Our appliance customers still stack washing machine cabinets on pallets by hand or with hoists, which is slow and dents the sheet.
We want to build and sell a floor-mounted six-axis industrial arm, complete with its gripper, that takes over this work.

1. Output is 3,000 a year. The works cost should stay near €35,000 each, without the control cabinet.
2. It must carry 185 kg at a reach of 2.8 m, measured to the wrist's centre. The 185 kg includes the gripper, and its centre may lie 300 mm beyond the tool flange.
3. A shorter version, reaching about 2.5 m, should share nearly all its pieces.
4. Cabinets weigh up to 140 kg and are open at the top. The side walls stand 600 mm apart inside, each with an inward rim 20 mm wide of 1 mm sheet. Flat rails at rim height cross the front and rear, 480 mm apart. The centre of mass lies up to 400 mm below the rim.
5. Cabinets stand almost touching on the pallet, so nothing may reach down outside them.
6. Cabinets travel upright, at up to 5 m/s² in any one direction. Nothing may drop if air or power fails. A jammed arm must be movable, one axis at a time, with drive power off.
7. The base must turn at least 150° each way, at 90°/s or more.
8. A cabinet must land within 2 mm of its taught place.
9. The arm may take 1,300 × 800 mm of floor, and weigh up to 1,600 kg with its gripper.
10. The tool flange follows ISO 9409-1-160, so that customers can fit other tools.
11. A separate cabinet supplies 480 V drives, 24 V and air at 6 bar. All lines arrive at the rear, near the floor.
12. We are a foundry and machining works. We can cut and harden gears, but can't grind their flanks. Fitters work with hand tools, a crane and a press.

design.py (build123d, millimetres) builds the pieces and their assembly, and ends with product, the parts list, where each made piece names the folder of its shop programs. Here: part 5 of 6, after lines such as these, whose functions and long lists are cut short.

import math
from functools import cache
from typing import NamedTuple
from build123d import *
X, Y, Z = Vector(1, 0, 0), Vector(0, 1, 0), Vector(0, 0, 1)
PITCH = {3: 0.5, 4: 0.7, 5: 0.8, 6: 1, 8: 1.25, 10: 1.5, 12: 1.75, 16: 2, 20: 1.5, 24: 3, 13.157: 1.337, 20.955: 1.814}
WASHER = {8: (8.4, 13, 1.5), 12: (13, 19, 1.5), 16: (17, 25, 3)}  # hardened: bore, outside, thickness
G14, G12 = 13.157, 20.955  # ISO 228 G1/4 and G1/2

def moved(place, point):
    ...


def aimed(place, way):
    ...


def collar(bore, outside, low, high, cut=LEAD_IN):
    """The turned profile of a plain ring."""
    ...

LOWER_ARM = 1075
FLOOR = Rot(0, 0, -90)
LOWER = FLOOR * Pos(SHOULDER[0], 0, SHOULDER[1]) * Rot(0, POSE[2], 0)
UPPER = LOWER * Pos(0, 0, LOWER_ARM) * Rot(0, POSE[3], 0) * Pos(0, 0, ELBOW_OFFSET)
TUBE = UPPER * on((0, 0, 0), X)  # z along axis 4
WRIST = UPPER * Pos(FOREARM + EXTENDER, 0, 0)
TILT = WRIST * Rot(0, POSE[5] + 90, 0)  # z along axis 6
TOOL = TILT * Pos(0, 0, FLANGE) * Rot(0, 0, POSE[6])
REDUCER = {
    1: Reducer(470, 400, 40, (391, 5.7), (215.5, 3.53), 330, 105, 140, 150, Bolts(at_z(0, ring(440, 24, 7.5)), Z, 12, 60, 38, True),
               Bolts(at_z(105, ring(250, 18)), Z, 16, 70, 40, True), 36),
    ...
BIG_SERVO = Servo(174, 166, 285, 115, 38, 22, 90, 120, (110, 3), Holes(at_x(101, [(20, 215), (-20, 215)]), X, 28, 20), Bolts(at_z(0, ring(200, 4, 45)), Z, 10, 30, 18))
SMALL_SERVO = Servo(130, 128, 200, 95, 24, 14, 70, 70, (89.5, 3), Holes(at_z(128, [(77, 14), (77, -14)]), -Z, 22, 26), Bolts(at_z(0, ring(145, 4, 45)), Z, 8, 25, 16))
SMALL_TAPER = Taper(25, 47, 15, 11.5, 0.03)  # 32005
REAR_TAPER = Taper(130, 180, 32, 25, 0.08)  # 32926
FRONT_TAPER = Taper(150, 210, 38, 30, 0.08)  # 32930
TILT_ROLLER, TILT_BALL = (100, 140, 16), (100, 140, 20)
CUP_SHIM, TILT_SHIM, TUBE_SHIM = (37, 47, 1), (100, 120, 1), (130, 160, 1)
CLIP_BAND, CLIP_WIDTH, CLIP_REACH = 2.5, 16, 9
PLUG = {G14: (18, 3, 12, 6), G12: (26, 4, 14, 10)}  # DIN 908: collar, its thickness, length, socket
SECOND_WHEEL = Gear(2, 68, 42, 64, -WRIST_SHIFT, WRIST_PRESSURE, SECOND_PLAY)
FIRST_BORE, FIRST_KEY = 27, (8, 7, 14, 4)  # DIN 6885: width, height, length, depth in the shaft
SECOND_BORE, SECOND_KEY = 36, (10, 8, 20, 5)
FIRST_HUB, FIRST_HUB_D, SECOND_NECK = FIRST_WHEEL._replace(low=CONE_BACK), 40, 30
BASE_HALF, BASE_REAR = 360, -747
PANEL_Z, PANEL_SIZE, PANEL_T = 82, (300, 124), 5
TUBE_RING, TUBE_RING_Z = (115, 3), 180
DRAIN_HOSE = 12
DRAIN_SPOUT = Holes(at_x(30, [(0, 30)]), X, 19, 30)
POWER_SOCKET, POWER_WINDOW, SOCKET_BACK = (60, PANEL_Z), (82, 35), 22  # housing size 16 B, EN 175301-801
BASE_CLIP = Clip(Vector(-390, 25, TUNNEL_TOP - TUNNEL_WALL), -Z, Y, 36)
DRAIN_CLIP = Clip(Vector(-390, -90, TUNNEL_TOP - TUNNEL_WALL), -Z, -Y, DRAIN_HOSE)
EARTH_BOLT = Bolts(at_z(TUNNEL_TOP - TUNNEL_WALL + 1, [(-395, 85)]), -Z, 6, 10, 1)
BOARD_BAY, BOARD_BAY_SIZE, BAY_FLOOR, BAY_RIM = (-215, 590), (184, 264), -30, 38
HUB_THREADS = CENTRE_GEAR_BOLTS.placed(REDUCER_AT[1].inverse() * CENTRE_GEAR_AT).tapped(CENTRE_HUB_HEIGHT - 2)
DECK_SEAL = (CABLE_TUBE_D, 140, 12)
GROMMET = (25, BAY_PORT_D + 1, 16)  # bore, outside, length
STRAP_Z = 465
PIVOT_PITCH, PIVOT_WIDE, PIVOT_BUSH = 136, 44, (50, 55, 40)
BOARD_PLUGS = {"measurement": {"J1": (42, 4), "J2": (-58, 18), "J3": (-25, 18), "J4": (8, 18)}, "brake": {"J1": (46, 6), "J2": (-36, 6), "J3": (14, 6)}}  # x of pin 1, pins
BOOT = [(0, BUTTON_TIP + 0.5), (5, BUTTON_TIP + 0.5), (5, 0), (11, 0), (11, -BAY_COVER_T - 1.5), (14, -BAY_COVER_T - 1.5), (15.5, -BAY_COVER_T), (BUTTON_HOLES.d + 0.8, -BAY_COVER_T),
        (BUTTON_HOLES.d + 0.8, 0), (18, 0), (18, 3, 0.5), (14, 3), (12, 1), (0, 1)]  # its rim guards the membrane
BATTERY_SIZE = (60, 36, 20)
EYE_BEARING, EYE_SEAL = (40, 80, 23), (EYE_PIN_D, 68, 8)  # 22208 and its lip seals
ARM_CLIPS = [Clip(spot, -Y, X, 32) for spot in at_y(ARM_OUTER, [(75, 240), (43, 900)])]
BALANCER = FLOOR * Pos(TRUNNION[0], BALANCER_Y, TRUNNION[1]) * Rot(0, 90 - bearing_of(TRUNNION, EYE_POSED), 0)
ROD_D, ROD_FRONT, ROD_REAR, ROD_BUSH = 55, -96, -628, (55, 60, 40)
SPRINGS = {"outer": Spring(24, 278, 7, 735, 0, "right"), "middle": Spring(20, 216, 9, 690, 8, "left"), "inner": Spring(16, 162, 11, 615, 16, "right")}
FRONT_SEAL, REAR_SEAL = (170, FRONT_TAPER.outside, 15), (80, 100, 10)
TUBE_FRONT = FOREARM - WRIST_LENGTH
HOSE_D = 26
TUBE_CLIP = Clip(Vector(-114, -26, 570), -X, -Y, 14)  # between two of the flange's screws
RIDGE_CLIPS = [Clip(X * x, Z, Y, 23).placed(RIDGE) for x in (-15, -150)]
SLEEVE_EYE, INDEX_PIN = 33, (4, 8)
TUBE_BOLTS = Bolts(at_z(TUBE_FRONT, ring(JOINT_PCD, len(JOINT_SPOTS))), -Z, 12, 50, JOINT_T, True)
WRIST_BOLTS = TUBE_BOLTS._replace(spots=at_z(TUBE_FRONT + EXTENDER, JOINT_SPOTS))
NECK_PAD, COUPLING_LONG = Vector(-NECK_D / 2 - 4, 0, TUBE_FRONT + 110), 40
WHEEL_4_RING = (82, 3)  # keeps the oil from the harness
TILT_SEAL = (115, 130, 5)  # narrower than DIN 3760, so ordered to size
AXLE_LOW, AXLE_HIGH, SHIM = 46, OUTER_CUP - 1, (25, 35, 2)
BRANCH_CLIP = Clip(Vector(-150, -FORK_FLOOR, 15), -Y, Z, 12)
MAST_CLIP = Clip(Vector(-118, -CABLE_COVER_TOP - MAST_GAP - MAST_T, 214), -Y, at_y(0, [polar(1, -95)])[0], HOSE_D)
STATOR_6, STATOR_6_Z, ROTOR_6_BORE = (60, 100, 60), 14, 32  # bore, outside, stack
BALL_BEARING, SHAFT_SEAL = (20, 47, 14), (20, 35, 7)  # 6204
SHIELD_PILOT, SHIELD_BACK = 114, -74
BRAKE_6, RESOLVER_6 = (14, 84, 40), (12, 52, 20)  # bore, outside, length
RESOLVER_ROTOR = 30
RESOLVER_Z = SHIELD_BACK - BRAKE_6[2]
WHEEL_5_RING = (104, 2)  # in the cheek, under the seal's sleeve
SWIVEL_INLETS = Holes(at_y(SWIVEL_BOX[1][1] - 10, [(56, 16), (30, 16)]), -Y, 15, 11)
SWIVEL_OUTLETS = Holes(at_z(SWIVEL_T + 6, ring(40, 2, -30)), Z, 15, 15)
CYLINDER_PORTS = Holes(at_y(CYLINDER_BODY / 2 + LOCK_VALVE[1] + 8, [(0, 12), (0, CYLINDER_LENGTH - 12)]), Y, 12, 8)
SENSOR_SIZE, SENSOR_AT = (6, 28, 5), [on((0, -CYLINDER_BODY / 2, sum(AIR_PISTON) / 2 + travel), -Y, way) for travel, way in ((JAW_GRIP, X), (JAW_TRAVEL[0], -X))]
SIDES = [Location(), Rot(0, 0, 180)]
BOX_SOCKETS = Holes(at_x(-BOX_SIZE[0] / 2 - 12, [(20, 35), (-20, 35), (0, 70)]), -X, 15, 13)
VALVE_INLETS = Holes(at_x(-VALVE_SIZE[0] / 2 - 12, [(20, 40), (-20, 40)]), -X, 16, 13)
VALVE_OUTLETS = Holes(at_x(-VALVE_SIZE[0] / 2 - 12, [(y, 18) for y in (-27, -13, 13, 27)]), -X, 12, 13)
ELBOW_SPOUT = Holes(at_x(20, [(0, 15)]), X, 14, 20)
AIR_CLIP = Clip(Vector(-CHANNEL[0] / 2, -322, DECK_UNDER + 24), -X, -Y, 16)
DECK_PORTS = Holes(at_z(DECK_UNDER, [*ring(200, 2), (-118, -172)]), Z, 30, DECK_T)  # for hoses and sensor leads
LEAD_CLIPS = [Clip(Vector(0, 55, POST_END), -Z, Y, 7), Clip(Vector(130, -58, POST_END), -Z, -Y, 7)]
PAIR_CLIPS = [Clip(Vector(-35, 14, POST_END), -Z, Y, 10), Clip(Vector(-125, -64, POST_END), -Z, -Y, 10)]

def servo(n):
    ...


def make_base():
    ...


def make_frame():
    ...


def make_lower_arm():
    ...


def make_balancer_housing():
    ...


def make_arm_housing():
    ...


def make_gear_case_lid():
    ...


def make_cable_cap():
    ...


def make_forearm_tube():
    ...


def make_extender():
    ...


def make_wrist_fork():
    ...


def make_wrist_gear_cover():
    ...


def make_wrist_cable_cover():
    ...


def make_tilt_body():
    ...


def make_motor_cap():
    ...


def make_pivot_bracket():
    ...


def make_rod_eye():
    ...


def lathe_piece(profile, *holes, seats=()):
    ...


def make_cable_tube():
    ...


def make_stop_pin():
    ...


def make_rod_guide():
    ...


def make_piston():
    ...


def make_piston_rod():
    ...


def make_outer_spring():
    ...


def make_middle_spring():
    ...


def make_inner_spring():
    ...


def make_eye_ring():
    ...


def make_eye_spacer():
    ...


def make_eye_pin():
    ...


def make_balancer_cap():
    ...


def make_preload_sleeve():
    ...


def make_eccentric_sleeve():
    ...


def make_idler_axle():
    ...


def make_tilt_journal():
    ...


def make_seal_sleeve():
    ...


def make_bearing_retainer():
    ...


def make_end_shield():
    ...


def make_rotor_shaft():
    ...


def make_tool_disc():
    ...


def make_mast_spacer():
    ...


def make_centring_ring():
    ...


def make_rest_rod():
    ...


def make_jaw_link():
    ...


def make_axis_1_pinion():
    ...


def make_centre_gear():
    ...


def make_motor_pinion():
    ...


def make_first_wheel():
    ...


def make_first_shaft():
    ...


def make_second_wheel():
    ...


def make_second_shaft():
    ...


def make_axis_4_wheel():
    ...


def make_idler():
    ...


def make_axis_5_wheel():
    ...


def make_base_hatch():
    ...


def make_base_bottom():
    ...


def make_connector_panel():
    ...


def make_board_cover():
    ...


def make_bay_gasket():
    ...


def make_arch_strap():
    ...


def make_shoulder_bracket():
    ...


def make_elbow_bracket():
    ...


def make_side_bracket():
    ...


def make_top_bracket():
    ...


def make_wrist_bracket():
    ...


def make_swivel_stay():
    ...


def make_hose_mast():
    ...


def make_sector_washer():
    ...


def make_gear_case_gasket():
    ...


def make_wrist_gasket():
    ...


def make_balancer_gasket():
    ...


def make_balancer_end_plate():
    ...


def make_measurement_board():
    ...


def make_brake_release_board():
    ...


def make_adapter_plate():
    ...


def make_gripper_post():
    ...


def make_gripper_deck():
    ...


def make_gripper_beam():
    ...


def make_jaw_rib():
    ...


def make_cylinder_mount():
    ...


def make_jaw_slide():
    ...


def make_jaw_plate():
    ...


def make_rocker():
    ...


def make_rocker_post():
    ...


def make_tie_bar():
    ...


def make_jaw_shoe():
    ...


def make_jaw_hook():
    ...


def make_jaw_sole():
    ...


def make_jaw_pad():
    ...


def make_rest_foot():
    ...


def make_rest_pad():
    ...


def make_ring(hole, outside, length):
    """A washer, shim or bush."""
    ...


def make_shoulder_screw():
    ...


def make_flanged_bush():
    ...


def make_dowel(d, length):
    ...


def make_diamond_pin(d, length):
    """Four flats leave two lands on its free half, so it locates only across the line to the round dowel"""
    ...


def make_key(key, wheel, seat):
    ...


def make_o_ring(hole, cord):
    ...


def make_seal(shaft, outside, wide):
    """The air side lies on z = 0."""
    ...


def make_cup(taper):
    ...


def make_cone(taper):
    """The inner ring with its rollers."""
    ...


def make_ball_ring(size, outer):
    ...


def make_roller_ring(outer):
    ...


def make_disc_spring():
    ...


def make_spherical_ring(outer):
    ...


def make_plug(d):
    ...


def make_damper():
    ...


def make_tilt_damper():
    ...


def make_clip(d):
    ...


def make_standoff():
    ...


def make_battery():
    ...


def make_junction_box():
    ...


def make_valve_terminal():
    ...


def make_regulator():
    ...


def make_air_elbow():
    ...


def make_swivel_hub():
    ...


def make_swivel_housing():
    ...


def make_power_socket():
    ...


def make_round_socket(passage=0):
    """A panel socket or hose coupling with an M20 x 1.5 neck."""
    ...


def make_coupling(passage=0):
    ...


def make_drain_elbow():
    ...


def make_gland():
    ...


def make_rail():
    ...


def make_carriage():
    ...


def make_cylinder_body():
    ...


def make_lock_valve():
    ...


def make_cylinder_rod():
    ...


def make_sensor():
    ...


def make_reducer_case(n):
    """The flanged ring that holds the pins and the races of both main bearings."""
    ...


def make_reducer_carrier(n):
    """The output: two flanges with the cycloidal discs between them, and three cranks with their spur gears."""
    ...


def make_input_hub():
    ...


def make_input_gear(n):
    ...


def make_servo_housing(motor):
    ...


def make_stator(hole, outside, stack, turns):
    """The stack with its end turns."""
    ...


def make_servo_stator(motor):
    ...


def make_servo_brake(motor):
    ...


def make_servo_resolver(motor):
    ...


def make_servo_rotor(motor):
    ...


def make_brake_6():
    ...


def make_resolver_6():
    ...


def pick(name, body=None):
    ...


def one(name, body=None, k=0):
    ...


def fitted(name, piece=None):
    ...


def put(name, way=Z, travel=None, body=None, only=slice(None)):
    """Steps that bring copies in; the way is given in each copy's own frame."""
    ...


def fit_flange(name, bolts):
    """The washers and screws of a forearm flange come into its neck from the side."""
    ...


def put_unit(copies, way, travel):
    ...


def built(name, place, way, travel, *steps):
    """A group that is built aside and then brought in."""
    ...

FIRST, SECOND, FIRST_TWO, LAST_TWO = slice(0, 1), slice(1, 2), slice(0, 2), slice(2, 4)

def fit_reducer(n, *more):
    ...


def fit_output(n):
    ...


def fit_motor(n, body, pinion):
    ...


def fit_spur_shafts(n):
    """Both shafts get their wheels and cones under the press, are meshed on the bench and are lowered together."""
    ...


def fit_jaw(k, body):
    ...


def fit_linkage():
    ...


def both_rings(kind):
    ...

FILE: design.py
def order_of_assembly():
    tilt = built("tilt", WRIST, X, 260, put("Tilt body", Z, 10), put("Axis 6 stator", -Z, 160), put("Rotor seal", Z, 60), put("Shield dowel", Z, 30),
                 fit_reducer(6), built("disc", TOOL, Z, 20, put("Tool disc", Z, 10), put("Tool dowel", Z, 30, only=FIRST)), fit_output(6), put("Oil plug", Z, 30, "tilt"))
    motor_6 = sum([  # its cables are laid first, while the tilt body is open
        built("rotor 6", TILT, -Z, 200, put("Rotor shaft", Z, 10), put("Axis 6 magnet rotor", -Z, 220),
              *(put_unit([pick("Ball bearing inner ring")[k], pick("Ball bearing outer ring")[k]], way, 100) for k, way in enumerate((Z, -Z))), put("Axis 6 input gear", Z, 60)),
        put("Disc spring", -Z, 100), put("End shield", -Z, 100), put("Shield screw"),
        put_unit(pick("Axis 6 brake") + pick("Axis 6 brake disc"), -Z, 70), put("Brake screw"),
        put_unit(pick("Axis 6 resolver") + pick("Axis 6 resolver rotor"), -Z, 30), put("Resolver screw")], [])
    wrist = built(
        "wrist", WRIST, X, 120, put("Wrist fork", X, 10), put("Tilt seal", Z, 50), put("Small cup", Z, 80, "forearm", FIRST_TWO),
        put("Tilt damper", Z, 30), put("Tilt damper screw"), tilt, put("Joint dowel", Z, 70, "tilt"), put("Axis 5 O-ring", Z, 60), put("Seal sleeve", Z, 60),
        put_unit(both_rings("Crossed roller"), Z, 50), put("Bearing retainer", Z, 30), put("Retainer screw"), put("Tilt shim", Z, 30), put("Axis 5 wheel", Z, 80), put("Axis 5 wheel screw"),
        built("journal", WRIST, -Y, 60, put("Tilt journal", Z, 10), put_unit(both_rings("Support"), -Z, 50)),
        put("Journal screw"), put("Cable gland", Z, 60), motor_6,
        fit_spur_shafts(5), put("Shim", Z, 70, only=FIRST),
        built("idler on its axle", WRIST, Y, 70, put("Idler axle", Z, 10), put("Small cone", Z, 50, "forearm", FIRST),
              built("idler", WRIST, Y, 70, put("Idler", Z, 10), put("Small cup", Z, 30, "idler")), put("Small cone", Z, 50, "forearm", SECOND)), put("Shim", Z, 30, only=SECOND),
        put("Axle screw"),
        put("Cover dowel", Z, 30, "forearm"), put("Diamond pin", Z, 30, "forearm"), put("Wrist gasket", Y, 60, only=FIRST),
        built("gear cover", WRIST, Y, 60, put("Wrist gear cover", Y, 10), put("Cup shim", Z, 60, "forearm"), put("Small cup", Z, 60, "forearm", LAST_TWO)), put("Gear cover screw"),
        put("Oil plug", Z, 30, "forearm"), fit_motor(5, "forearm", "Motor pinion"), put("Wrist bracket", Z, 30), put("Bracket screw", body="forearm"),
        built("extender", WRIST, -X, 30, put("Extender", Z, 10), put("Joint dowel", -Z, 30, "forearm", SECOND)), fit_flange("Wrist", WRIST_BOLTS))
    upper_arm = built(
        "upper arm", UPPER, Y, 120, put("Arm housing", Y, 10), put("Front cup", Z, 70), put("Rear cup", Z, 130),
        put("Index pin", Z, 110, only=FIRST), put("Eccentric sleeve", Z, 110, only=FIRST), put("Small cup", Z, 110, "arm housing", FIRST_TWO),
        built("tube", UPPER, X, 430, put("Forearm tube", Z, 10), put("Front seal", Z, 430), put("Front cone", -Z, 410), put("Wheel dowel", Z, 30),
              put("Joint dowel", Z, 30, "forearm", FIRST)),
        put("Rear cone", Z, 130), put("Preload sleeve", -Z, 100), fit_spur_shafts(4), put("Tube shim", -Z, 60),
        built("axis 4 wheel", TUBE, -Z, 70, put("Axis 4 wheel", Z, 10), put("Axis 4 O-ring", Z, 20)), put("Axis 4 wheel screw"),
        put("Cover dowel", Z, 30, "arm housing"), put("Diamond pin", Z, 30, "arm housing"), put("Gear case gasket", -X, 40),
        built("lid", UPPER, -X, 40, put("Gear case lid", X, 10), put("Rear seal", Z, 30), put("Index pin", Z, 30, only=SECOND), put("Eccentric sleeve", Z, 30, only=SECOND),
              put("Cup shim", Z, 30, "arm housing"), put("Small cup", Z, 30, "arm housing", LAST_TWO)),
        put("Lid screw"), fit_reducer(3))
    balancer = built(
        "balancer", FLOOR, -X, 560, put("Balancer housing", Z, 10), built("guide", BALANCER, Z, 240, put("Rod guide", Z, 10), put("Rod bush", -Z, 50)), put("Guide screw"),
        *(put(f"{name.title()} spring", Z, 520) for name in SPRINGS),
        built("piston", BALANCER, -Z, 600, put("Piston", Z, 10), put("Piston rod", Z, 30), put("Piston screw")),
        put("Balancer gasket", -Z, 20), put("Balancer end plate", -Z, 20), put("End plate screw"), put("Balancer cap", -Z, 20), put("Balancer cap screw"),
        built("eye", BALANCER, Z, 40, put("Rod eye", Z, 10), put_unit(pick("Eye bearing outer ring") + pick("Eye bearing inner ring"), Z, 50), put("Eye ring", Z, 30),
              put("Eye seal", -Z, 20), put("Eye spacer", -Z, 30)),
        *(built(f"pivot {k + 1}", FLOOR, way, 60, put("Pivot bracket", Z, 10, only=only), put("Pivot bush", Z, 50, only=only))
          for k, (way, only) in enumerate(((Y, FIRST), (-Y, SECOND)))))
    box_screws = [{"put": [copy.name], "path": [aimed(TOOL, move) for move in (Z * -20, X * 25 * x, Y * 70 * y)]}  # in under the sockets
                  for copy, (x, y) in zip(pick("Box screw"), ((-1, -1), (1, -1), (-1, 1), (1, 1)))]
    gripper = built(
        "gripper", TOOL, Z, 160, put("Gripper deck", Z, 10),
        built("beam", TOOL, Z, 130, put("Gripper beam", Z, 10), put("Rest rod", Z, 50), put("Rest top screw"), put("Rest foot", Z, 20), put("Rest foot screw"),
              put("Rest pad", Z, 20)),
        put("Beam screw"), fit_jaw(0, "front jaw"), fit_jaw(1, "rear jaw"), put("Junction box", Z, 30), box_screws, put("Valve terminal", Z, 30), put("Valve screw", Z, 100),
        put("Pressure regulator", Z, 30), put("Regulator screw"), put("Air elbow", Z, 20),
        put("Rocker post", Z, 120), put("Rocker post screw"), *(put(f"{size} clip", Z, 30) + put(f"{size} clip screw") for size in ("Lead", "Pair", "Air")))
    return sum([
        [{"put": ["Base-1"]}], put("Stop pin", Z, 75), put("Stop pin screw"), put("Earth screw"),
        built("turntable", FLOOR, Z, 100, put("Frame", Z, 10), put("Deck seal", Z, 160), fit_reducer(1, put("Centre gear", Z, 30), put("Centre gear screw"))),
        fit_output(1), built("cable tube", FLOOR, -Z, 410, put("Cable tube", Z, 10), put("Cable tube O-ring", Z, 240)), put("Cable tube screw"),
        put("Drain elbow", Z, 30), fit_motor(1, "frame", "Axis 1 pinion"),
        fit_reducer(2), built("lower arm", LOWER, -Y, 120, put("Lower arm", Y, 10), put("Damper", Z, 30, "lower arm")), fit_output(2),
        fit_motor(2, "frame", "Axis 2 input gear"), put("Large oil plug", Z, 40),
        upper_arm, put("Sector washer", Z, 90), fit_output(3), fit_motor(3, "arm housing", "Axis 3 input gear"), fit_motor(4, "arm housing", "Motor pinion"),
        put("Oil plug", Z, 30, "arm housing"), wrist, fit_flange("Extender", TUBE_BOLTS),
        balancer, put("Pivot screw"), put("Eye pin", Z, 160), put("Eye pin screw"),
        put("Standoff", Z, 80), put("Battery", Z, 80), put("Battery screw"), put("Measurement board", Z, 40), put("Brake release board", Z, 40), put("Board screw"),
        put("Arch strap", Y, 20), put("Strap screw"), *(put(f"{name} bracket", Z, 12) for name in ("Shoulder", "Elbow", "Side", "Top")),
        put("Bracket screw", body="frame"), put("Bracket screw", body="arm housing"),
        built("swivel", TOOL, Z, 30, put_unit(pick("Swivel hub") + pick("Swivel housing"), Z, 10), put("Tool dowel", Z, 30, only=SECOND)), put("Swivel stay", X, 10), put("Stay screw"),
        put("Centring ring", Z, 20), built("adapter", TOOL, Z, 30, put("Adapter plate", Z, 10), put("Gripper post", Z, 20), put("Post top screw")),
        put("Tool screw"), gripper, put("Post foot screw"), fit_linkage(),
        built("panel", FLOOR, -X, 40, put("Connector panel", X, 10), put("Power socket", -X, 40), put("Socket screw"), put("Signal socket", Z, 40), put("Air inlet", Z, 40),
              put("Drain coupling", Z, 40)),
        put("Panel screw"), *(put(f"{size} clip", Z, 30) + put(f"{size} clip screw") for size in ("Base", "Large", "Ridge", "Small", "Forearm")),
        put("Tool socket", Z, 30), put("Hose union", Z, 30),
        put("Base bottom", -Z, 30), put("Bottom screw"), put("Base hatch", Z, 20), put("Hatch screw"), put("Bay grommet", -Z, 30), put("Bay gasket", Y, 20),
        built("board cover", FLOOR, Y, 20, put("Board cover", Y, 10), put("Button boot", Z, 15)), put("Board cover screw"), put("Cable cap", -X, 30), put("Cable cap screw"),
        put("Wrist gasket", Y, 50, only=SECOND), put("Wrist cable cover", -Y, 50), put("Cable cover screw"), put("Motor cap", -Z, 80), put("Motor cap screw"),
        put("Mast spacer", Z, 20), put("Hose mast", -Y, 20), put("Mast screw"), put("Hose clip", -X, 30, "forearm"), put("Hose clip", Z, 20, "tilt"), put("Hose clip screw"),
    ], [])


# ---------------------------------------------------------------- wiring
SERIAL_NETS = ["+24V", "GND", "RS485_A", "RS485_B"]
BRAKE_NETS = ["RELEASE", "MONITOR", "+24V_BRAKE", "GND", "GND"]
VALVE_NETS = ["0V_TOOL", "OPEN1", "SHUT1", "OPEN2", "SHUT2"]
TOOL_NETS = ["+24V_TOOL", *VALVE_NETS, "OPENED", "GRIPPED"]
PHASE_COLOURS, CORE_COLOURS = ["brown", "black", "grey", "green-yellow"], ["white", "brown", "green", "yellow", "grey", "pink", "blue", "red"]  # DIN 47100
MOTOR_AMPS, BRAKE_AMPS = {1: 16.7, 2: 15.5, 3: 13.7, 4: 6, 5: 7.5, 6: 3.6}, 0.7  # at each axis's rated torque, on axis 3 at full load and reach, with the losses of its gears
MOTOR_CORES = {1: 6, 2: 6, 3: 4, 4: 1.5, 5: 1.5, 6: 0.75}  # mm2, for all six together in one bundle
# Pins of U, V, W and earth, and of the brake. The earth contact, which leads and is bonded to the shell, is 3 of an M23 with 6 poles and 7 of an M17 with 7.
MOTOR_PINS = {"M23 6": ((1, 2, 6, 3), (4, 5)), "M17 7": ((1, 2, 3, 7), (4, 5)), "Mini-Fit 2x3": ((1, 2, 3, 4), (5, 6))}
RESOLVER_COLOURS = [*CORE_COLOURS, "black"]  # the last is the screen's sleeved drain wire


def resolver_nets(n):
    """Four twisted pairs and the screen."""
    return [f"EXC{(n + 1) // 2}A", f"EXC{(n + 1) // 2}B", f"SIN{n}", "GND", f"COS{n}", "GND", f"TEMP{n}", "GND", "GND"]


def motor_nets(n):
    return [f"U{n}", f"V{n}", f"W{n}", "PE"]


def sensor_nets(signal):
    return ["+24V_TOOL", "0V_TOOL", signal]


def led(frame, *points):
    return [moved(frame, Vector(point)) for point in points]


def end(copy, by, at, out, **more):
    """A plug or wire end, given in its copy's own frame."""
    return {"on": copy.name, "by": by, "at": moved(copy.place, Vector(at)), "out": aimed(copy.place, out), **more}


def socket(copy, by, sockets, k, **more):
    return end(copy, by, sockets.spots[k], sockets.out, keyed="label", **more)


def panel_end(copy, by, at, out):
    return end(copy, by, at, out, drawn=copy.name, keyed="coding pin", on=one("Connector panel"))


def inline(by, z, way, **more):
    """One half of a plug pair in the wrist's cable bay."""
    return {"on": one("Wrist fork"), "by": by, "at": moved(WRIST, Vector(-193, -70, z)), "out": aimed(WRIST, way), "row": aimed(WRIST, Z), **more}


def coupling(name, by, way, **more):
    """The rear or the front end of a coupling on the extender's neck."""
    return end(pick(name)[0], by, Z * COUPLING_LONG * (way == Z), way, **more)


def breakout(frame, at, along):
    return {"at": moved(frame, Vector(at)), "along": aimed(frame, Vector(along).normalized())}


def clip_hold(name, k, clip):
    return {"by": one(name, k=k), **breakout(pick(name)[k].place, Z * (clip.d / 2 + CLIP_BAND), Y)}


def tie(name, at, along):
    return {"tie": one(name), **breakout(pick(name)[0].place, at, along)}


def covered(cover, *via):
    return {"via": via, "cover": cover}


def cable(kind, start, finish, nets, amps, pins=(1, 1), colours=CORE_COLOURS, **more):
    """At each end the cores take the pins that are listed, or a row from a first one."""
    rows = [range(pin, pin + len(nets)) if isinstance(pin, int) else pin for pin in pins]
    return {"kind": kind, "from": start, "to": finish, **more,
            "cores": [[net, str(rows[0][k]), str(rows[1][k]), colours[k], amps * (net != "PE")] for k, net in enumerate(nets)]}


def hose(d, start, finish, wall=1):
    return {"kind": f"PU hose {d}x{d - 2 * wall:g}", "d": d, "from": start, "to": finish}


def wires(size, start, finish, nets, amps, first=1, colours=CORE_COLOURS):
    return [[net, f"{start}.{first + k}", f"{finish}.{k + 1}", f"{size} {colours[k]}", amps] for k, net in enumerate(nets)]


def main_harness():
    motors = dict(enumerate(pick("Large motor housing") + pick("Small motor housing"), 1))
    ends = {"power": panel_end(pick("Power socket")[0], "heavy-duty 32", (BASE_REAR - PANEL_T + SOCKET_BACK, *POWER_SOCKET), X),
            **{name: panel_end(copy, by, -Z * SOCKET_BACK, -Z) for name, copy, by in
               zip(("serial", "customer", "air"), pick("Signal socket") + pick("Air inlet"), ("M23 12", "M23 12", "fitting"))},
            **{f"{name} {ref}": {"board": one(board), "ref": ref} for name, board in (("measurement", "Measurement board"), ("brake", "Brake release board"))
               for ref in BOARD_PLUGS[name]},
            **{f"motor {n}": socket(copy, "M23 6" if n < 4 else "M17 7", servo(n).sockets, 0, mm2=6 if n < 4 else 2.5) for n, copy in motors.items()},
            **{f"resolver {n}": socket(copy, "M12 12", servo(n).sockets, 1) for n, copy in motors.items()},
            "earth": end(pick("Earth screw")[0], "ring M6", -Z * EARTH_BOLT.grip, -X, row=-Z),
            "motor 6": inline("Mini-Fit 2x3", 40, Y), "resolver 6": inline("Micro-Fit 2x5", 20, Y),
            "tool": coupling("Tool socket", "M12 8", -Z, drawn=one("Tool socket"), on=one("Forearm clip", k=1)), "tool air": coupling("Hose union", "fitting", -Z, after=one("Hose union"))}
    holds = {"base": clip_hold("Base clip", 0, BASE_CLIP), "arch": tie("Arch strap", (0, BAY_RIM - 16, STRAP_Z), Z),
             "bay": {"by": one("Bay grommet"), **breakout(pick("Bay grommet")[0].place, Z * GROMMET[2] / 2, Z)},
             "crown": breakout(FLOOR, (48, 14, 540), (1, -0.05, 0.55)), "fan 1": breakout(FLOOR, (170, 85, 510), (1, 0.6, 0)), "shoulder": tie("Shoulder bracket", (-15, 0, 260), Y),
             "arm foot": clip_hold("Large clip", 0, ARM_CLIPS[0]), "arm head": clip_hold("Large clip", 1, ARM_CLIPS[1]), "elbow": tie("Elbow bracket", (24, 0, 195), (0, 1, 0.7)),
             "fork": breakout(UPPER, (200, -158, 98), (-0.2, 0.6, 0.75)),
             "top": tie("Top bracket", (-15, 0, 35), (0.08, 1, -0.25)), **{f"side {k}": tie("Side bracket", (-8, 0, 18 + 16 * k), Y) for k in (1, 2, 3)},
             "fan 3": breakout(UPPER, (-70, 258, -172), (1, 0.1, -0.3)), "ridge front": clip_hold("Ridge clip", 0, RIDGE_CLIPS[0]), "ridge rear": clip_hold("Ridge clip", 1, RIDGE_CLIPS[1]),
             "wrist": tie("Wrist bracket", (-10, 0, 45), Y), "window": clip_hold("Forearm clip", 0, TUBE_CLIP)}
    runs = [
        covered("ties", "power", 365, "base"), ["serial", 360, "base"], covered("ties", "customer", 365, "base"), ["air", 375, "base"], ["power", 360, "earth"],
        # Every cable keeps its jacket and screen from socket to plug. They lie untied in a half coil under the base's dome, which spreads
        # the turn of axis 1 over 1.2 m: 142 degrees a metre, where the thickest cable bears 144.
        ["base", 1200, *led(FLOOR, (-290, 25, 115), (-195, 105, 90), (-90, 180, 70), (45, 200, 62), (135, 130, 60), (108, 35, 66), (20, 4, 130), (0, 0, 240), (0, 8, 380)),
         "arch", 98, "crown"],
        covered("ties", "crown", 178, "bay"),
        *(["bay", length, f"{board} J{k}"] for board, lengths in (("measurement", (175, 90, 120, 150)), ("brake", (100, 170, 120))) for k, length in enumerate(lengths, 1)),
        covered("braid", "crown", 158, *led(FLOOR, (100, 32, 548)), "fan 1"),
        ["fan 1", 235, *led(FLOOR, (235, 150, 570)), "motor 1"], ["fan 1", 205, *led(FLOOR, (215, 120, 580)), "resolver 1"],
        ["fan 1", 260, *led(FLOOR, (270, 180, 525)), "motor 2"], ["fan 1", 305, *led(FLOOR, (300, 180, 530)), "resolver 2"],
        covered("braid", "crown", 616, *led(FLOOR, (85, -60, 540), (140, -200, 455), (245, -315, 355)), "shoulder", 665, *led(LOWER, (0, -350, 0)), "arm foot",
                700, *led(LOWER, (58, -285, 400), (50, -255, 570), (28, -285, 750)), "arm head", 540, *led(LOWER, (40, -400, LOWER_ARM)), "elbow"),
        covered("braid", "elbow", 238, *led(UPPER, (222, -245, 5)), "fork", 138, "top"),
        covered("brown sleeve", "top", 408, *led(UPPER, (280, 20, 150), (295, 100, 60)), "side 1", 385, *led(UPPER, (175, 200, -185), (70, 255, -200)), "fan 3"),
        covered("grey sleeve", "top", 422, *led(UPPER, (275, 25, 162), (285, 115, 70)), "side 2",
                545, *led(UPPER, (150, 225, -172), (20, 265, -180), (-110, 250, -150), (-150, 210, -118)), "motor 4"),
        covered("sleeve", "top", 438, *led(UPPER, (265, 30, 175), (270, 130, 80)), "side 3",
                615, *led(UPPER, (135, 238, -160), (0, 265, -162), (-165, 245, -140), (-228, 195, -160)), "motor 3"),
        ["fan 3", 215, *led(UPPER, (-175, 220, -180)), "resolver 3"], ["fan 3", 196, *led(UPPER, (-150, 220, -145)), "resolver 4"],
        covered("braid", "fork", 245, *led(UPPER, (150, -122, 122), (60, -120, 110)), "ridge front", 137, "ridge rear"),
        # Where axis 4 twists them the cables lie untied, with too little slack to throw a loop.
        ["ridge rear", 1810, *led(UPPER, (-300, -118, 104), (-376, -58, 56), (-310, 0, 10), (-200, 0, 10), (500, 0, 10)), *led(WRIST, (-560, 0, 20), (-495, 0, 45), (-455, 0, 78)), "wrist"],
        ["wrist", 225, *led(WRIST, (-215, 12, 35), (-275, 32, 8)), "motor 5"], ["wrist", 240, *led(WRIST, (-214, 10, 22), (-280, 20, -14)), "resolver 5"],
        ["wrist", 118, "motor 6"], ["wrist", 128, "resolver 6"],
        ["ridge rear", 1260, *led(UPPER, (-300, -126, 94), (-374, -68, 42), (-310, -8, -6), (-200, -8, -4), (300, -22, -4), (470, -88, -8)), "window"],
        ["window", 174, *led(TUBE, (-122, 8, TUBE_FRONT + 10)), "tool"], ["window", 181, *led(TUBE, (-123, 0, TUBE_FRONT + 10)), "tool air"]]
    cables = [cable("4x0.14 screened twisted-pair robot cable", "serial", "measurement J1", SERIAL_NETS, 0.2),
              cable("5x0.75 robot cable", "power", "brake J1", BRAKE_NETS, 4, (25, 1)), cable("8x0.25 robot cable", "customer", "tool", TOOL_NETS, 0.4), hose(8, "air", "tool air")]
    for n, amps in MOTOR_AMPS.items():
        (three, k), (two, j) = divmod(n - 1, 3), divmod(n - 1, 2)
        phase_pins, brake_pins = MOTOR_PINS[ends[f"motor {n}"]["by"]]
        cables += [cable(f"4x{MOTOR_CORES[n]} screened torsion cable 600 V", "power", f"motor {n}", motor_nets(n), amps, (4 * n - 3, phase_pins), PHASE_COLOURS),
                   cable("2x0.5 robot cable", f"brake J{2 + three}", f"motor {n}", [f"BRAKE{n}", "GND"], BRAKE_AMPS, (2 * k + 1, brake_pins)),
                   cable("9x0.14 screened twisted-pair robot cable", f"measurement J{2 + two}", f"resolver {n}", resolver_nets(n), 0.05, (9 * j + 1, 1), RESOLVER_COLOURS)]
    earth = [["PE", "power.30", "earth.1", "2.5 mm2 green-yellow"]]
    return {"name": "Main", "after": one("Panel screw"), "ends": ends, "holds": holds, "runs": runs, "cables": cables, "wires": earth}


def tool_hose():
    """The wearing part from the forearm to the swivel. It drops from the mast behind the fork, and its small loop above the gripper takes the travel of axis 5."""
    housing = pick("Swivel housing")[0]
    return {"name": "Tool hose", "after": one("Mast screw"),
            "ends": {"signals": coupling("Tool socket", "M12 8", Z), "air": coupling("Hose union", "fitting", Z),
                     "slip ring": socket(housing, "M12 8", SWIVEL_INLETS, 0), "air way": socket(housing, "fitting", SWIVEL_INLETS, 1)},
            "holds": {name: clip_hold("Hose clip", k, MAST_CLIP) for k, name in enumerate(("rear", "top", "loop", "swivel"))},
            "runs": [["signals", 200, "rear"], ["air", 250, "rear"],
                     covered("conduit 19", "rear", 363, "top", 455, *led(WRIST, (-40, -262, 205), (-8, -262, 115), (-52, -250, 30), (-84, -222, -26), (-62, -188, -72)), "loop",
                             490, *led(TILT, (-82, -186, 88), (-160, -205, 92), (-222, -222, 135), (-200, -222, 195), (-125, -206, 210)), "swivel"),
                     ["swivel", 142, "slip ring"], ["swivel", 136, "air way"]],
            "cables": [cable("8x0.25 robot cable", "signals", "slip ring", TOOL_NETS, 0.4), hose(8, "air", "air way")]}


def drain_hose():
    return {"name": "Oil drain", "after": one("Panel screw"), "holds": {"clip": clip_hold("Small clip", 0, DRAIN_CLIP)},
            "ends": {"elbow": end(pick("Drain elbow")[0], "fitting", DRAIN_SPOUT.spots[0], DRAIN_SPOUT.out), "panel": panel_end(pick("Drain coupling")[0], "fitting", -Z * SOCKET_BACK, -Z)},
            "runs": [["elbow", 282, "clip", 355, "panel"]], "cables": [hose(DRAIN_HOSE, "elbow", "panel", 1.5)]}


def axis_5_harness():
    """Four jacketed cables that twist in the tilt's journal. They are laid while the tilt body is open."""
    stator, brake, resolver = (pick(f"Axis 6 {part}")[0] for part in ("stator", "brake", "resolver"))
    nets, late = resolver_nets(6), {"fitted_in_place": True, "after": one("Panel screw")}
    ways = [led(TILT, (40 * way, -18, -38), (49 * way, 0, -66), (62 * way, 0, -100)) for way in (-1, 1)]
    pairs = cable("7x0.14 screened twisted-pair robot cable", "signal", "resolver", nets[:6], 0.05)
    pairs["cores"].append(["GND", "9", "7", RESOLVER_COLOURS[-1], 0])
    return {"name": "Axis 5", "after": one("Cable gland"),
            "ends": {"power": inline("Mini-Fit 2x3", 40, -Y, mates="Main.motor 6", **late), "signal": inline("Micro-Fit 2x5", 20, -Y, mates="Main.resolver 6", **late),
                     "stator": end(stator, "lead", (39, 0, -8), -Z),
                     "brake": end(brake, "JST PH 2", (-BRAKE_6[1] / 2, 0, SHIELD_BACK - 32), -X, row=aimed(TILT, Y), **late),
                     "resolver": end(resolver, "JST PH 7", (RESOLVER_6[1] / 2, 0, RESOLVER_Z - 10), X, row=aimed(TILT, Y), **late)},
            "holds": {"branch": clip_hold("Small clip", 1, BRANCH_CLIP), "gland": {"by": one("Cable gland"), **breakout(pick("Cable gland")[0].place, Z * 16, Z)}},
            "runs": [["power", 98, "branch"], ["signal", 96, *led(WRIST, (-194, -122, 14)), "branch"],
                     ["branch", 345, *led(WRIST, (-90, -135, -50), (-20, -142, -75), (42, -148, -52), (34, -152, -14)), "gland"],
                     ["gland", 140, *led(TILT, (5, -45, -14), (28, -15, -28)), "stator"], ["gland", 225, *ways[0], "brake"], ["gland", 245, *ways[1], "resolver"]],
            "cables": [cable("4x0.5 screened torsion cable 600 V", "power", "stator", motor_nets(6), MOTOR_AMPS[6], colours=PHASE_COLOURS), pairs,
                       cable("2x0.2 robot cable", "power", "brake", ["BRAKE6", "GND"], BRAKE_AMPS, (5, 1)),
                       cable("2x0.14 screened robot cable", "signal", "stator", nets[6:8], 0.01, (7, 5))]}


def battery_harness():
    return {"name": "Battery", "after": one("Panel screw"), "runs": [["cell", 75, "board"]],
            "ends": {"cell": end(pick("Battery")[0], "lead", (-20, 0, BATTERY_SIZE[2]), Z), "board": {"board": one("Measurement board"), "ref": "J5"}},
            "wires": wires("AWG26", "cell", "board", ["VBAT", "GND"], 0.01, colours=["red", "black"])}


def gripper_harnesses():
    (near, far), valve, hub = pick("Junction box"), pick("Valve terminal")[0], pick("Swivel hub")[0]
    sensors = [end(copy, "lead", (0, -SENSOR_SIZE[1] / 2, SENSOR_SIZE[2] / 2), -Y) for copy in pick("Cylinder sensor")]
    rising = [led(TOOL * turn, (bend, -48, 245), (rise, -40, 205), (98, -8, 168)) for turn, bend, rise in zip(SIDES, (90, 126), (92, 112))]
    feeds = [led(TOOL, (-185, -55, 142), (-110, -28, 150)), led(TOOL, (-165, -45, 146))]
    air = [{"name": f"Jaw air {k + 1}", "holds": {"clip": clip_hold("Pair clip", k, PAIR_CLIPS[k])}, "cables": [hose(6, f"valve {j}", f"port {j}") for j in (0, 1)],
            "ends": {f"{name} {j}": socket(copy, "fitting", ports, first + j) for j in (0, 1)
                     for name, copy, ports, first in (("valve", valve, VALVE_OUTLETS, 2 * k), ("port", cylinder, CYLINDER_PORTS, 0))},
            "runs": [[f"valve {j}", lengths[j], *feeds[k], "clip", lengths[j + 2], *led(TOOL * SIDES[k], (96 + 8 * j, 4, 168), (95 + 15 * j, 50, 205), (85 + 60 * j, 100, 245)), f"port {j}"]
                     for j in (0, 1)]}
           for k, (cylinder, lengths) in enumerate(zip(pick("Cylinder body"), ((270, 255, 298, 318), (90, 70, 268, 263))))]
    return [
        {"name": "Gripper signals", "holds": {"clip": clip_hold("Lead clip", 1, LEAD_CLIPS[1])},
         "ends": {"swivel": socket(hub, "M12 8", SWIVEL_OUTLETS, 0), "box": socket(near, "M12 8", BOX_SOCKETS, 1)},
         "runs": [["swivel", 155, "clip", 248, *led(TOOL, (195, -80, 140), (195, -165, 128)), "box"]], "cables": [cable("8x0.25 robot cable", "swivel", "box", TOOL_NETS, 0.4)]},
        {"name": "Gripper air", "holds": {"deck": breakout(TOOL, DECK_PORTS.spots[2] - Z * 20, Z), "beam": clip_hold("Air clip", 0, AIR_CLIP)},
         "ends": {"swivel": socket(hub, "fitting", SWIVEL_OUTLETS, 1), "valves": socket(valve, "fitting", VALVE_INLETS, 1),
                  **{name: socket(copy, "fitting", ELBOW_SPOUT, 0) for name, copy in zip(("supply", "reduced"), pick("Air elbow"))}},
         "runs": [["swivel", 310, *led(TOOL, (-50, -8, 98), (-118, -48, 100), (-124, -130, 105)), "deck"], ["valves", 230, *led(TOOL, (-190, -80, 112), (-135, -152, 112)), "deck"],
                  covered("white sleeve", "deck", 245, *led(TOOL, (-108, -195, 235), (-88, -245, 258)), "beam"), ["beam", 78, "supply"], ["beam", 70, "reduced"]],
         "cables": [hose(8, "swivel", "supply"), hose(8, "reduced", "valves")]},
        {"name": "Box link", "ends": {"near": socket(near, "M12 8", BOX_SOCKETS, 2), "far": socket(far, "M12 8", BOX_SOCKETS, 2)},
         "runs": [["near", 455, *led(TOOL, (190, 0, 110)), "far"]], "cables": [cable("7x0.25 cable", "near", "far", TOOL_NETS[:7], 0.4)]},
        {"name": "Front sensor", "ends": {"sensor": sensors[0], "box": socket(near, "M12 3", BOX_SOCKETS, 0)},
         "runs": [["sensor", 350, *rising[0], *led(TOOL, (135, -35, 125), (170, -122, 125)), "box"]], "cables": [cable("3x0.14 cable", "sensor", "box", sensor_nets("GRIPPED"), 0.02)]},
        {"name": "Valves and rear sensor", "holds": {"clip": clip_hold("Lead clip", 0, LEAD_CLIPS[0])},
         "ends": {"sensor": sensors[1], "input": socket(far, "M12 3", BOX_SOCKETS, 0), "valves": socket(valve, "M12 5", VALVE_INLETS, 0), "output": socket(far, "M12 5", BOX_SOCKETS, 1)},
         "runs": [["sensor", 260, *rising[1], *led(TOOL, (-75, 30, 140)), "clip", 340, *led(TOOL, (125, 55, 145), (140, 180, 128)), "input"],
                  ["valves", 260, *led(TOOL, (-135, -68, 120), (-95, 20, 130)), "clip", 287, *led(TOOL, (120, 52, 145), (130, 145, 128)), "output"]],
         "cables": [cable("3x0.14 cable", "sensor", "input", sensor_nets("OPENED"), 0.02), cable("5x0.25 cable", "valves", "output", VALVE_NETS, 0.2)]}, *air]


def harnesses():
    return [main_harness(), tool_hose(), axis_5_harness(), drain_hose(), battery_harness(), *gripper_harnesses()]


# ---------------------------------------------------------------- the product
ORANGE, DARK, GREY, LIGHT_GREY, PALE = "#e2560f paint", "#3a3b3c paint", "#8b8d8a paint", "#a9aaa6 paint", "anodised aluminium"
IRON, ALLOY, GEAR_STEEL, BAR_ALLOY = "ductile iron", "aluminium A356", "case-hardening steel 16MnCr5", "aluminium 6061-T6"
MILD_STEEL, CARBON_STEEL, TOUGH_STEEL, RUBBER = "mild steel S235", "steel C45", "alloy steel 42CrMo4", "rubber NBR"
STRONG_STEEL = "structural steel S355"


def made(material, finish, *names, **more):
    return {name: {"folder": name.lower().replace(" ", "_"), "material": material, "finish": finish, **more} for name in names}


def sold(what, material, finish, grams, *threads):
    return {"bought": what, "material": material, "finish": finish, "grams": grams, **({"threads": list(threads)} if threads else {})}


def stud(d, start, end):
    return {"male": True, "d": d, "pitch": PITCH[d], "from": [0, 0, start], "to": [0, 0, end]}


def o_ring(size):
    return {"bought": "ORING {}x{}".format(*size)}


def washer(d):
    return sold("hardened washer {} x {} x {}".format(*WASHER[d]), "steel", "blackened steel", {8: 1, 12: 2, 16: 6}[d])


def reducer_pieces(n, size, case, carrier, gear):
    unit = REDUCER[n]
    what = f"cycloidal reducer size {size}, ratio {unit.ratio}, with two angular contact main bearings and lip seal"
    hub = {"Axis 1 input hub": sold(what, "alloy steel", "ground steel", gear, *HUB_THREADS.threads)}
    washers = {f"Axis {n} {side} washer": washer(bolts.d) for side, bolts in (("case", unit.case_bolts), ("output", unit.output_bolts)) if bolts.washers}
    return {f"Axis {n} reducer case": sold(what, "alloy steel", ORANGE, case), **washers,
            f"Axis {n} reducer carrier": sold(what, "alloy steel", "ground steel", carrier, *unit.output_bolts.tapped().threads),
            **(hub if n == 1 else {f"Axis {n} input gear": sold(what, "alloy steel", "ground steel", gear)}),
            f"Axis {n} O-ring": o_ring(unit.o_ring), f"Axis {n} output O-ring": o_ring(unit.face_ring)}


def motor_pieces(size, motor, rating, grams):
    what = f"AC servo motor 480 V {rating}, with resolver, thermistor, ball bearings and shaft seal"
    parts = {"housing": ("aluminium", ORANGE), "stator": ("steel", "copper"), "rotor": ("steel", "ground steel"), "brake": ("steel", "blackened steel"), "resolver": ("steel", "copper")}
    return {**{f"{size} motor {part}": sold(what, *look, mass, *motor.port.threads * (part == "housing")) for (part, look), mass in zip(parts.items(), grams)},
            f"{size} motor O-ring": o_ring(motor.o_ring), f"{size} motor plug": sold("screw plug DIN908 G1/2 with bonded seal", "steel", ORANGE, 48, stud(G12, 0, -PLUG[G12][2]))}


def taper_pieces(name, number, taper, cup, cone):
    what = "taper roller bearing {}, {} x {} x {}".format(number, *taper)
    return {f"{name} {part}": sold(what, "bearing steel 100Cr6", "ground steel", grams) for part, grams in (("cup", cup), ("cone", cone))}


def plain(value):
    """Vectors and tuples as lists."""
    if isinstance(value, dict):
        return {key: plain(item) for key, item in value.items()}
    if isinstance(value, (list, tuple, Vector)):
        return [plain(item) for item in value]
    return round(value, 6) if isinstance(value, float) else value


if __name__ == "__main__":
    assembly = Compound(children=[
        *fitted("Base", make_base()),  # Base
        *fitted("Cable tube", make_cable_tube()),  # Cable tube
        *fitted("Stop pin", make_stop_pin()),  # Stop pin
        *fitted("Base hatch", make_base_hatch()),  # Base hatch
        *fitted("Base bottom", make_base_bottom()),  # Base bottom
        *fitted("Connector panel", make_connector_panel()),  # Connector panel
        *fitted("Frame", make_frame()),  # Frame
        *fitted("Centre gear", make_centre_gear()),  # Centre gear
        *fitted("Axis 1 pinion", make_axis_1_pinion()),  # Axis 1 pinion
        *fitted("Measurement board", make_measurement_board()),  # Measurement board
        *fitted("Brake release board", make_brake_release_board()),  # Brake release board
        *fitted("Board cover", make_board_cover()),  # Board cover
        *fitted("Bay gasket", make_bay_gasket()),  # Bay gasket
        *fitted("Arch strap", make_arch_strap()),  # Arch strap
        *fitted("Shoulder bracket", make_shoulder_bracket()),  # Shoulder bracket
        *fitted("Lower arm", make_lower_arm()),  # Lower arm
        *fitted("Sector washer", make_sector_washer()),  # Sector washer
        *fitted("Pivot bracket", make_pivot_bracket()),  # Pivot bracket
        *fitted("Balancer housing", make_balancer_housing()),  # Balancer housing
        *fitted("Rod guide", make_rod_guide()),  # Rod guide
        *fitted("Piston", make_piston()),  # Piston
        *fitted("Piston rod", make_piston_rod()),  # Piston rod
        *fitted("Rod eye", make_rod_eye()),  # Rod eye
        *fitted("Eye ring", make_eye_ring()),  # Eye ring
        *fitted("Eye spacer", make_eye_spacer()),  # Eye spacer
        *fitted("Eye pin", make_eye_pin()),  # Eye pin
        *fitted("Outer spring", make_outer_spring()),  # Outer spring
        *fitted("Middle spring", make_middle_spring()),  # Middle spring
        *fitted("Inner spring", make_inner_spring()),  # Inner spring
        *fitted("Balancer gasket", make_balancer_gasket()),  # Balancer gasket
        *fitted("Balancer end plate", make_balancer_end_plate()),  # Balancer end plate
        *fitted("Balancer cap", make_balancer_cap()),  # Balancer cap
        *fitted("Arm housing", make_arm_housing()),  # Arm housing
        *fitted("Gear case gasket", make_gear_case_gasket()),  # Gear case gasket
        *fitted("Gear case lid", make_gear_case_lid()),  # Gear case lid
        *fitted("Cable cap", make_cable_cap()),  # Cable cap
        *fitted("Elbow bracket", make_elbow_bracket()),  # Elbow bracket
        *fitted("Side bracket", make_side_bracket()),  # Side bracket
        *fitted("Top bracket", make_top_bracket()),  # Top bracket
        *fitted("Motor pinion", make_motor_pinion()),  # Motor pinion
        *fitted("First wheel", make_first_wheel()),  # First wheel
        *fitted("First shaft", make_first_shaft()),  # First shaft
        *fitted("Second wheel", make_second_wheel()),  # Second wheel
        *fitted("Second shaft", make_second_shaft()),  # Second shaft
        *fitted("Axis 4 wheel", make_axis_4_wheel()),  # Axis 4 wheel
        *fitted("Preload sleeve", make_preload_sleeve()),  # Preload sleeve
        *fitted("Forearm tube", make_forearm_tube()),  # Forearm tube
        *fitted("Extender", make_extender()),  # Extender
        *fitted("Wrist fork", make_wrist_fork()),  # Wrist fork
        *fitted("Wrist bracket", make_wrist_bracket()),  # Wrist bracket
        *fitted("Idler", make_idler()),  # Idler
        *fitted("Eccentric sleeve", make_eccentric_sleeve()),  # Eccentric sleeve
        *fitted("Idler axle", make_idler_axle()),  # Idler axle
        *fitted("Axis 5 wheel", make_axis_5_wheel()),  # Axis 5 wheel
        *fitted("Wrist gasket", make_wrist_gasket()),  # Wrist gasket
        *fitted("Wrist gear cover", make_wrist_gear_cover()),  # Wrist gear cover
        *fitted("Wrist cable cover", make_wrist_cable_cover()),  # Wrist cable cover
        *fitted("Hose mast", make_hose_mast()),  # Hose mast
        *fitted("Mast spacer", make_mast_spacer()),  # Mast spacer
        *fitted("Tilt body", make_tilt_body()),  # Tilt body

        *fitted("Tilt journal", make_tilt_journal()),  # Tilt journal
        *fitted("Seal sleeve", make_seal_sleeve()),  # Seal sleeve
        *fitted("Bearing retainer", make_bearing_retainer()),  # Bearing retainer
        *fitted("Rotor shaft", make_rotor_shaft()),  # Rotor shaft
        *fitted("End shield", make_end_shield()),  # End shield
        *fitted("Motor cap", make_motor_cap()),  # Motor cap
        *fitted("Tool disc", make_tool_disc()),  # Tool disc
        *fitted("Centring ring", make_centring_ring()),  # Centring ring
        *fitted("Adapter plate", make_adapter_plate()),  # Adapter plate
        *fitted("Gripper post", make_gripper_post()),  # Gripper post
        *fitted("Gripper deck", make_gripper_deck()),  # Gripper deck
        *fitted("Swivel stay", make_swivel_stay()),  # Swivel stay
        *fitted("Gripper beam", make_gripper_beam()),  # Gripper beam
        *fitted("Rest rod", make_rest_rod()),  # Rest rod
        *fitted("Rest foot", make_rest_foot()),  # Rest foot
        *fitted("Rest pad", make_rest_pad()),  # Rest pad
        *fitted("Cylinder mount", make_cylinder_mount()),  # Cylinder mount
        *fitted("Jaw link", make_jaw_link()),  # Jaw link
        *fitted("Jaw slide", make_jaw_slide()),  # Jaw slide
        *fitted("Jaw plate", make_jaw_plate()),  # Jaw plate
        *fitted("Jaw rib", make_jaw_rib()),  # Jaw rib
        *fitted("Jaw shoe", make_jaw_shoe()),  # Jaw shoe
        *fitted("Jaw sole", make_jaw_sole()),  # Jaw sole
        *fitted("Jaw hook", make_jaw_hook()),  # Jaw hook
        *fitted("Jaw pad", make_jaw_pad()),  # Jaw pad
        *fitted("Rocker post", make_rocker_post()),  # Rocker post
        *fitted("Rocker", make_rocker()),  # Rocker
        *fitted("Tie bar", make_tie_bar()),  # Tie bar
        *fitted("Axis 1 reducer case", make_reducer_case(1)),  # Axis 1 reducer case
        *fitted("Axis 1 reducer carrier", make_reducer_carrier(1)),  # Axis 1 reducer carrier
        *fitted("Axis 1 input hub", make_input_hub()),  # Axis 1 input hub
        *fitted("Axis 1 O-ring", make_o_ring(*REDUCER[1].o_ring)),  # Axis 1 O-ring
        *fitted("Axis 1 output O-ring", make_o_ring(*REDUCER[1].face_ring)),  # Axis 1 output O-ring
        *fitted("Axis 1 case washer", make_ring(*WASHER[12])),  # Axis 1 case washer
        *fitted("Axis 1 output washer", make_ring(*WASHER[16])),  # Axis 1 output washer
        *fitted("Axis 2 reducer case", make_reducer_case(2)),  # Axis 2 reducer case
        *fitted("Axis 2 reducer carrier", make_reducer_carrier(2)),  # Axis 2 reducer carrier
        *fitted("Axis 2 input gear", make_input_gear(2)),  # Axis 2 input gear
        *fitted("Axis 2 O-ring", make_o_ring(*REDUCER[2].o_ring)),  # Axis 2 O-ring
        *fitted("Axis 2 output O-ring", make_o_ring(*REDUCER[2].face_ring)),  # Axis 2 output O-ring
        *fitted("Axis 2 case washer", make_ring(*WASHER[12])),  # Axis 2 case washer
        *fitted("Axis 2 output washer", make_ring(*WASHER[16])),  # Axis 2 output washer
        *fitted("Axis 3 reducer case", make_reducer_case(3)),  # Axis 3 reducer case
        *fitted("Axis 3 reducer carrier", make_reducer_carrier(3)),  # Axis 3 reducer carrier
        *fitted("Axis 3 input gear", make_input_gear(3)),  # Axis 3 input gear
        *fitted("Axis 3 O-ring", make_o_ring(*REDUCER[3].o_ring)),  # Axis 3 O-ring
        *fitted("Axis 3 output O-ring", make_o_ring(*REDUCER[3].face_ring)),  # Axis 3 output O-ring
        *fitted("Axis 3 case washer", make_ring(*WASHER[12])),  # Axis 3 case washer
        *fitted("Axis 6 reducer case", make_reducer_case(6)),  # Axis 6 reducer case
        *fitted("Axis 6 reducer carrier", make_reducer_carrier(6)),  # Axis 6 reducer carrier
        *fitted("Axis 6 input gear", make_input_gear(6)),  # Axis 6 input gear
        *fitted("Axis 6 O-ring", make_o_ring(*REDUCER[6].o_ring)),  # Axis 6 O-ring
        *fitted("Axis 6 output O-ring", make_o_ring(*REDUCER[6].face_ring)),  # Axis 6 output O-ring
        *fitted("Axis 6 case washer", make_ring(*WASHER[8])),  # Axis 6 case washer
        *fitted("Large motor housing", make_servo_housing(BIG_SERVO)),  # Large motor housing
        *fitted("Large motor stator", make_servo_stator(BIG_SERVO)),  # Large motor stator
        *fitted("Large motor rotor", make_servo_rotor(BIG_SERVO)),  # Large motor rotor
        *fitted("Large motor brake", make_servo_brake(BIG_SERVO)),  # Large motor brake
        *fitted("Large motor resolver", make_servo_resolver(BIG_SERVO)),  # Large motor resolver
        *fitted("Large motor O-ring", make_o_ring(*BIG_SERVO.o_ring)),  # Large motor O-ring
        *fitted("Small motor housing", make_servo_housing(SMALL_SERVO)),  # Small motor housing
        *fitted("Small motor stator", make_servo_stator(SMALL_SERVO)),  # Small motor stator
        *fitted("Small motor rotor", make_servo_rotor(SMALL_SERVO)),  # Small motor rotor
        *fitted("Small motor brake", make_servo_brake(SMALL_SERVO)),  # Small motor brake
        *fitted("Small motor resolver", make_servo_resolver(SMALL_SERVO)),  # Small motor resolver
        *fitted("Small motor O-ring", make_o_ring(*SMALL_SERVO.o_ring)),  # Small motor O-ring
        *fitted("Axis 6 stator", make_stator(*STATOR_6, 8)),  # Axis 6 stator
        *fitted("Axis 6 magnet rotor", make_ring(ROTOR_6_BORE, STATOR_6[0] - 1.2, STATOR_6[2])),  # Axis 6 magnet rotor
        *fitted("Axis 6 brake", make_brake_6()),  # Axis 6 brake
        *fitted("Axis 6 brake disc", make_ring(BRAKE_6[0], 60, 14.6)),  # Axis 6 brake disc
        *fitted("Axis 6 resolver", make_resolver_6()),  # Axis 6 resolver
        *fitted("Axis 6 resolver rotor", make_ring(RESOLVER_6[0], RESOLVER_ROTOR, RESOLVER_6[2] - 1)),  # Axis 6 resolver rotor
        *fitted("Ball bearing inner ring", make_ball_ring(BALL_BEARING, False)),  # Ball bearing inner ring
        *fitted("Ball bearing outer ring", make_ball_ring(BALL_BEARING, True)),  # Ball bearing outer ring
        *fitted("Eye bearing inner ring", make_spherical_ring(False)),  # Eye bearing inner ring
        *fitted("Eye bearing outer ring", make_spherical_ring(True)),  # Eye bearing outer ring
        *fitted("Small cup", make_cup(SMALL_TAPER)),  # Small cup
        *fitted("Small cone", make_cone(SMALL_TAPER)),  # Small cone
        *fitted("Crossed roller bearing inner ring", make_roller_ring(False)),  # Crossed roller bearing inner ring
        *fitted("Crossed roller bearing outer ring", make_roller_ring(True)),  # Crossed roller bearing outer ring
        *fitted("Support bearing inner ring", make_ball_ring(TILT_BALL, False)),  # Support bearing inner ring
        *fitted("Support bearing outer ring", make_ball_ring(TILT_BALL, True)),  # Support bearing outer ring
        *fitted("Rear cup", make_cup(REAR_TAPER)),  # Rear cup
        *fitted("Rear cone", make_cone(REAR_TAPER)),  # Rear cone
        *fitted("Front cup", make_cup(FRONT_TAPER)),  # Front cup
        *fitted("Front cone", make_cone(FRONT_TAPER)),  # Front cone
        *fitted("Deck seal", make_seal(*DECK_SEAL)),  # Deck seal
        *fitted("Eye seal", make_seal(*EYE_SEAL)),  # Eye seal
        *fitted("Front seal", make_seal(*FRONT_SEAL)),  # Front seal
        *fitted("Rear seal", make_seal(*REAR_SEAL)),  # Rear seal
        *fitted("Tilt seal", make_seal(*TILT_SEAL)),  # Tilt seal
        *fitted("Rotor seal", make_seal(*SHAFT_SEAL)),  # Rotor seal
        *fitted("Pivot bush", make_ring(*PIVOT_BUSH)),  # Pivot bush
        *fitted("Rod bush", make_ring(*ROD_BUSH)),  # Rod bush
        *fitted("Flanged bush", make_flanged_bush()),  # Flanged bush
        *fitted("Shoulder screw", make_shoulder_screw()),  # Shoulder screw
        *fitted("Shoulder washer", make_ring(*WASHER[8])),  # Shoulder washer
        *fitted("Extender washer", make_ring(*WASHER[12])),  # Extender washer
        *fitted("Wrist washer", make_ring(*WASHER[12])),  # Wrist washer
        *fitted("Shim", make_ring(*SHIM)),  # Shim
        *fitted("First key", make_key(FIRST_KEY, FIRST_HUB, FIRST_BORE)),  # First key
        *fitted("Second key", make_key(SECOND_KEY, SECOND_WHEEL, SECOND_BORE)),  # Second key
        *fitted("Cup shim", make_ring(*CUP_SHIM)),  # Cup shim
        *fitted("Tilt shim", make_ring(*TILT_SHIM)),  # Tilt shim
        *fitted("Tube shim", make_ring(*TUBE_SHIM)),  # Tube shim
        *fitted("Disc spring", make_disc_spring()),  # Disc spring
        *fitted("Cable tube O-ring", make_o_ring(*TUBE_RING)),  # Cable tube O-ring
        *fitted("Axis 4 O-ring", make_o_ring(*WHEEL_4_RING)),  # Axis 4 O-ring
        *fitted("Axis 5 O-ring", make_o_ring(*WHEEL_5_RING)),  # Axis 5 O-ring
        *fitted("Cover dowel", make_dowel(8, 24)),  # Cover dowel
        *fitted("Diamond pin", make_diamond_pin(8, 24)),  # Diamond pin
        *fitted("Wheel dowel", make_dowel(8, 20)),  # Wheel dowel
        *fitted("Joint dowel", make_dowel(10, 24)),  # Joint dowel
        *fitted("Tool dowel", make_dowel(12, 24)),  # Tool dowel
        *fitted("Index pin", make_dowel(*INDEX_PIN)),  # Index pin
        *fitted("Shield dowel", make_dowel(8, 20)),  # Shield dowel
        *fitted("Large motor plug", make_plug(G12)),  # Large motor plug
        *fitted("Small motor plug", make_plug(G12)),  # Small motor plug
        *fitted("Large oil plug", make_plug(G12)),  # Large oil plug
        *fitted("Oil plug", make_plug(G14)),  # Oil plug
        *fitted("Damper", make_damper()),  # Damper
        *fitted("Tilt damper", make_tilt_damper()),  # Tilt damper
        *fitted("Base clip", make_clip(BASE_CLIP.d)),  # Base clip
        *fitted("Large clip", make_clip(ARM_CLIPS[0].d)),  # Large clip
        *fitted("Ridge clip", make_clip(RIDGE_CLIPS[0].d)),  # Ridge clip
        *fitted("Small clip", make_clip(BRANCH_CLIP.d)),  # Small clip
        *fitted("Hose clip", make_clip(HOSE_D)),  # Hose clip
        *fitted("Forearm clip", make_clip(TUBE_CLIP.d)),  # Forearm clip
        *fitted("Lead clip", make_clip(LEAD_CLIPS[0].d)),  # Lead clip
        *fitted("Pair clip", make_clip(PAIR_CLIPS[0].d)),  # Pair clip
        *fitted("Air clip", make_clip(AIR_CLIP.d)),  # Air clip
        *fitted("Cable gland", make_gland()),  # Cable gland
        *fitted("Bay grommet", lathe_piece(collar(*GROMMET[:2], 0, GROMMET[2], 1.5))),  # Bay grommet
        *fitted("Button boot", lathe_piece(BOOT)),  # Button boot
        *fitted("Standoff", make_standoff()),  # Standoff
        *fitted("Battery", make_battery()),  # Battery
        *fitted("Power socket", make_power_socket()),  # Power socket
        *fitted("Signal socket", make_round_socket()),  # Signal socket
        *fitted("Air inlet", make_round_socket(6)),  # Air inlet
        *fitted("Drain coupling", make_round_socket(6)),  # Drain coupling
        *fitted("Tool socket", make_coupling()),  # Tool socket
        *fitted("Hose union", make_coupling(6)),  # Hose union
        *fitted("Drain elbow", make_drain_elbow()),  # Drain elbow
        *fitted("Swivel hub", make_swivel_hub()),  # Swivel hub
        *fitted("Swivel housing", make_swivel_housing()),  # Swivel housing
        *fitted("Rail", make_rail()),  # Rail
        *fitted("Carriage", make_carriage()),  # Carriage
        *fitted("Cylinder body", make_cylinder_body()),  # Cylinder body
        *fitted("Cylinder rod", make_cylinder_rod()),  # Cylinder rod
        *fitted("Cylinder sensor", make_sensor()),  # Cylinder sensor
        *fitted("Lock valve", make_lock_valve()),  # Lock valve
        *fitted("Valve terminal", make_valve_terminal()),  # Valve terminal
        *fitted("Junction box", make_junction_box()),  # Junction box
        *fitted("Pressure regulator", make_regulator()),  # Pressure regulator
        *fitted("Air elbow", make_air_elbow()),  # Air elbow
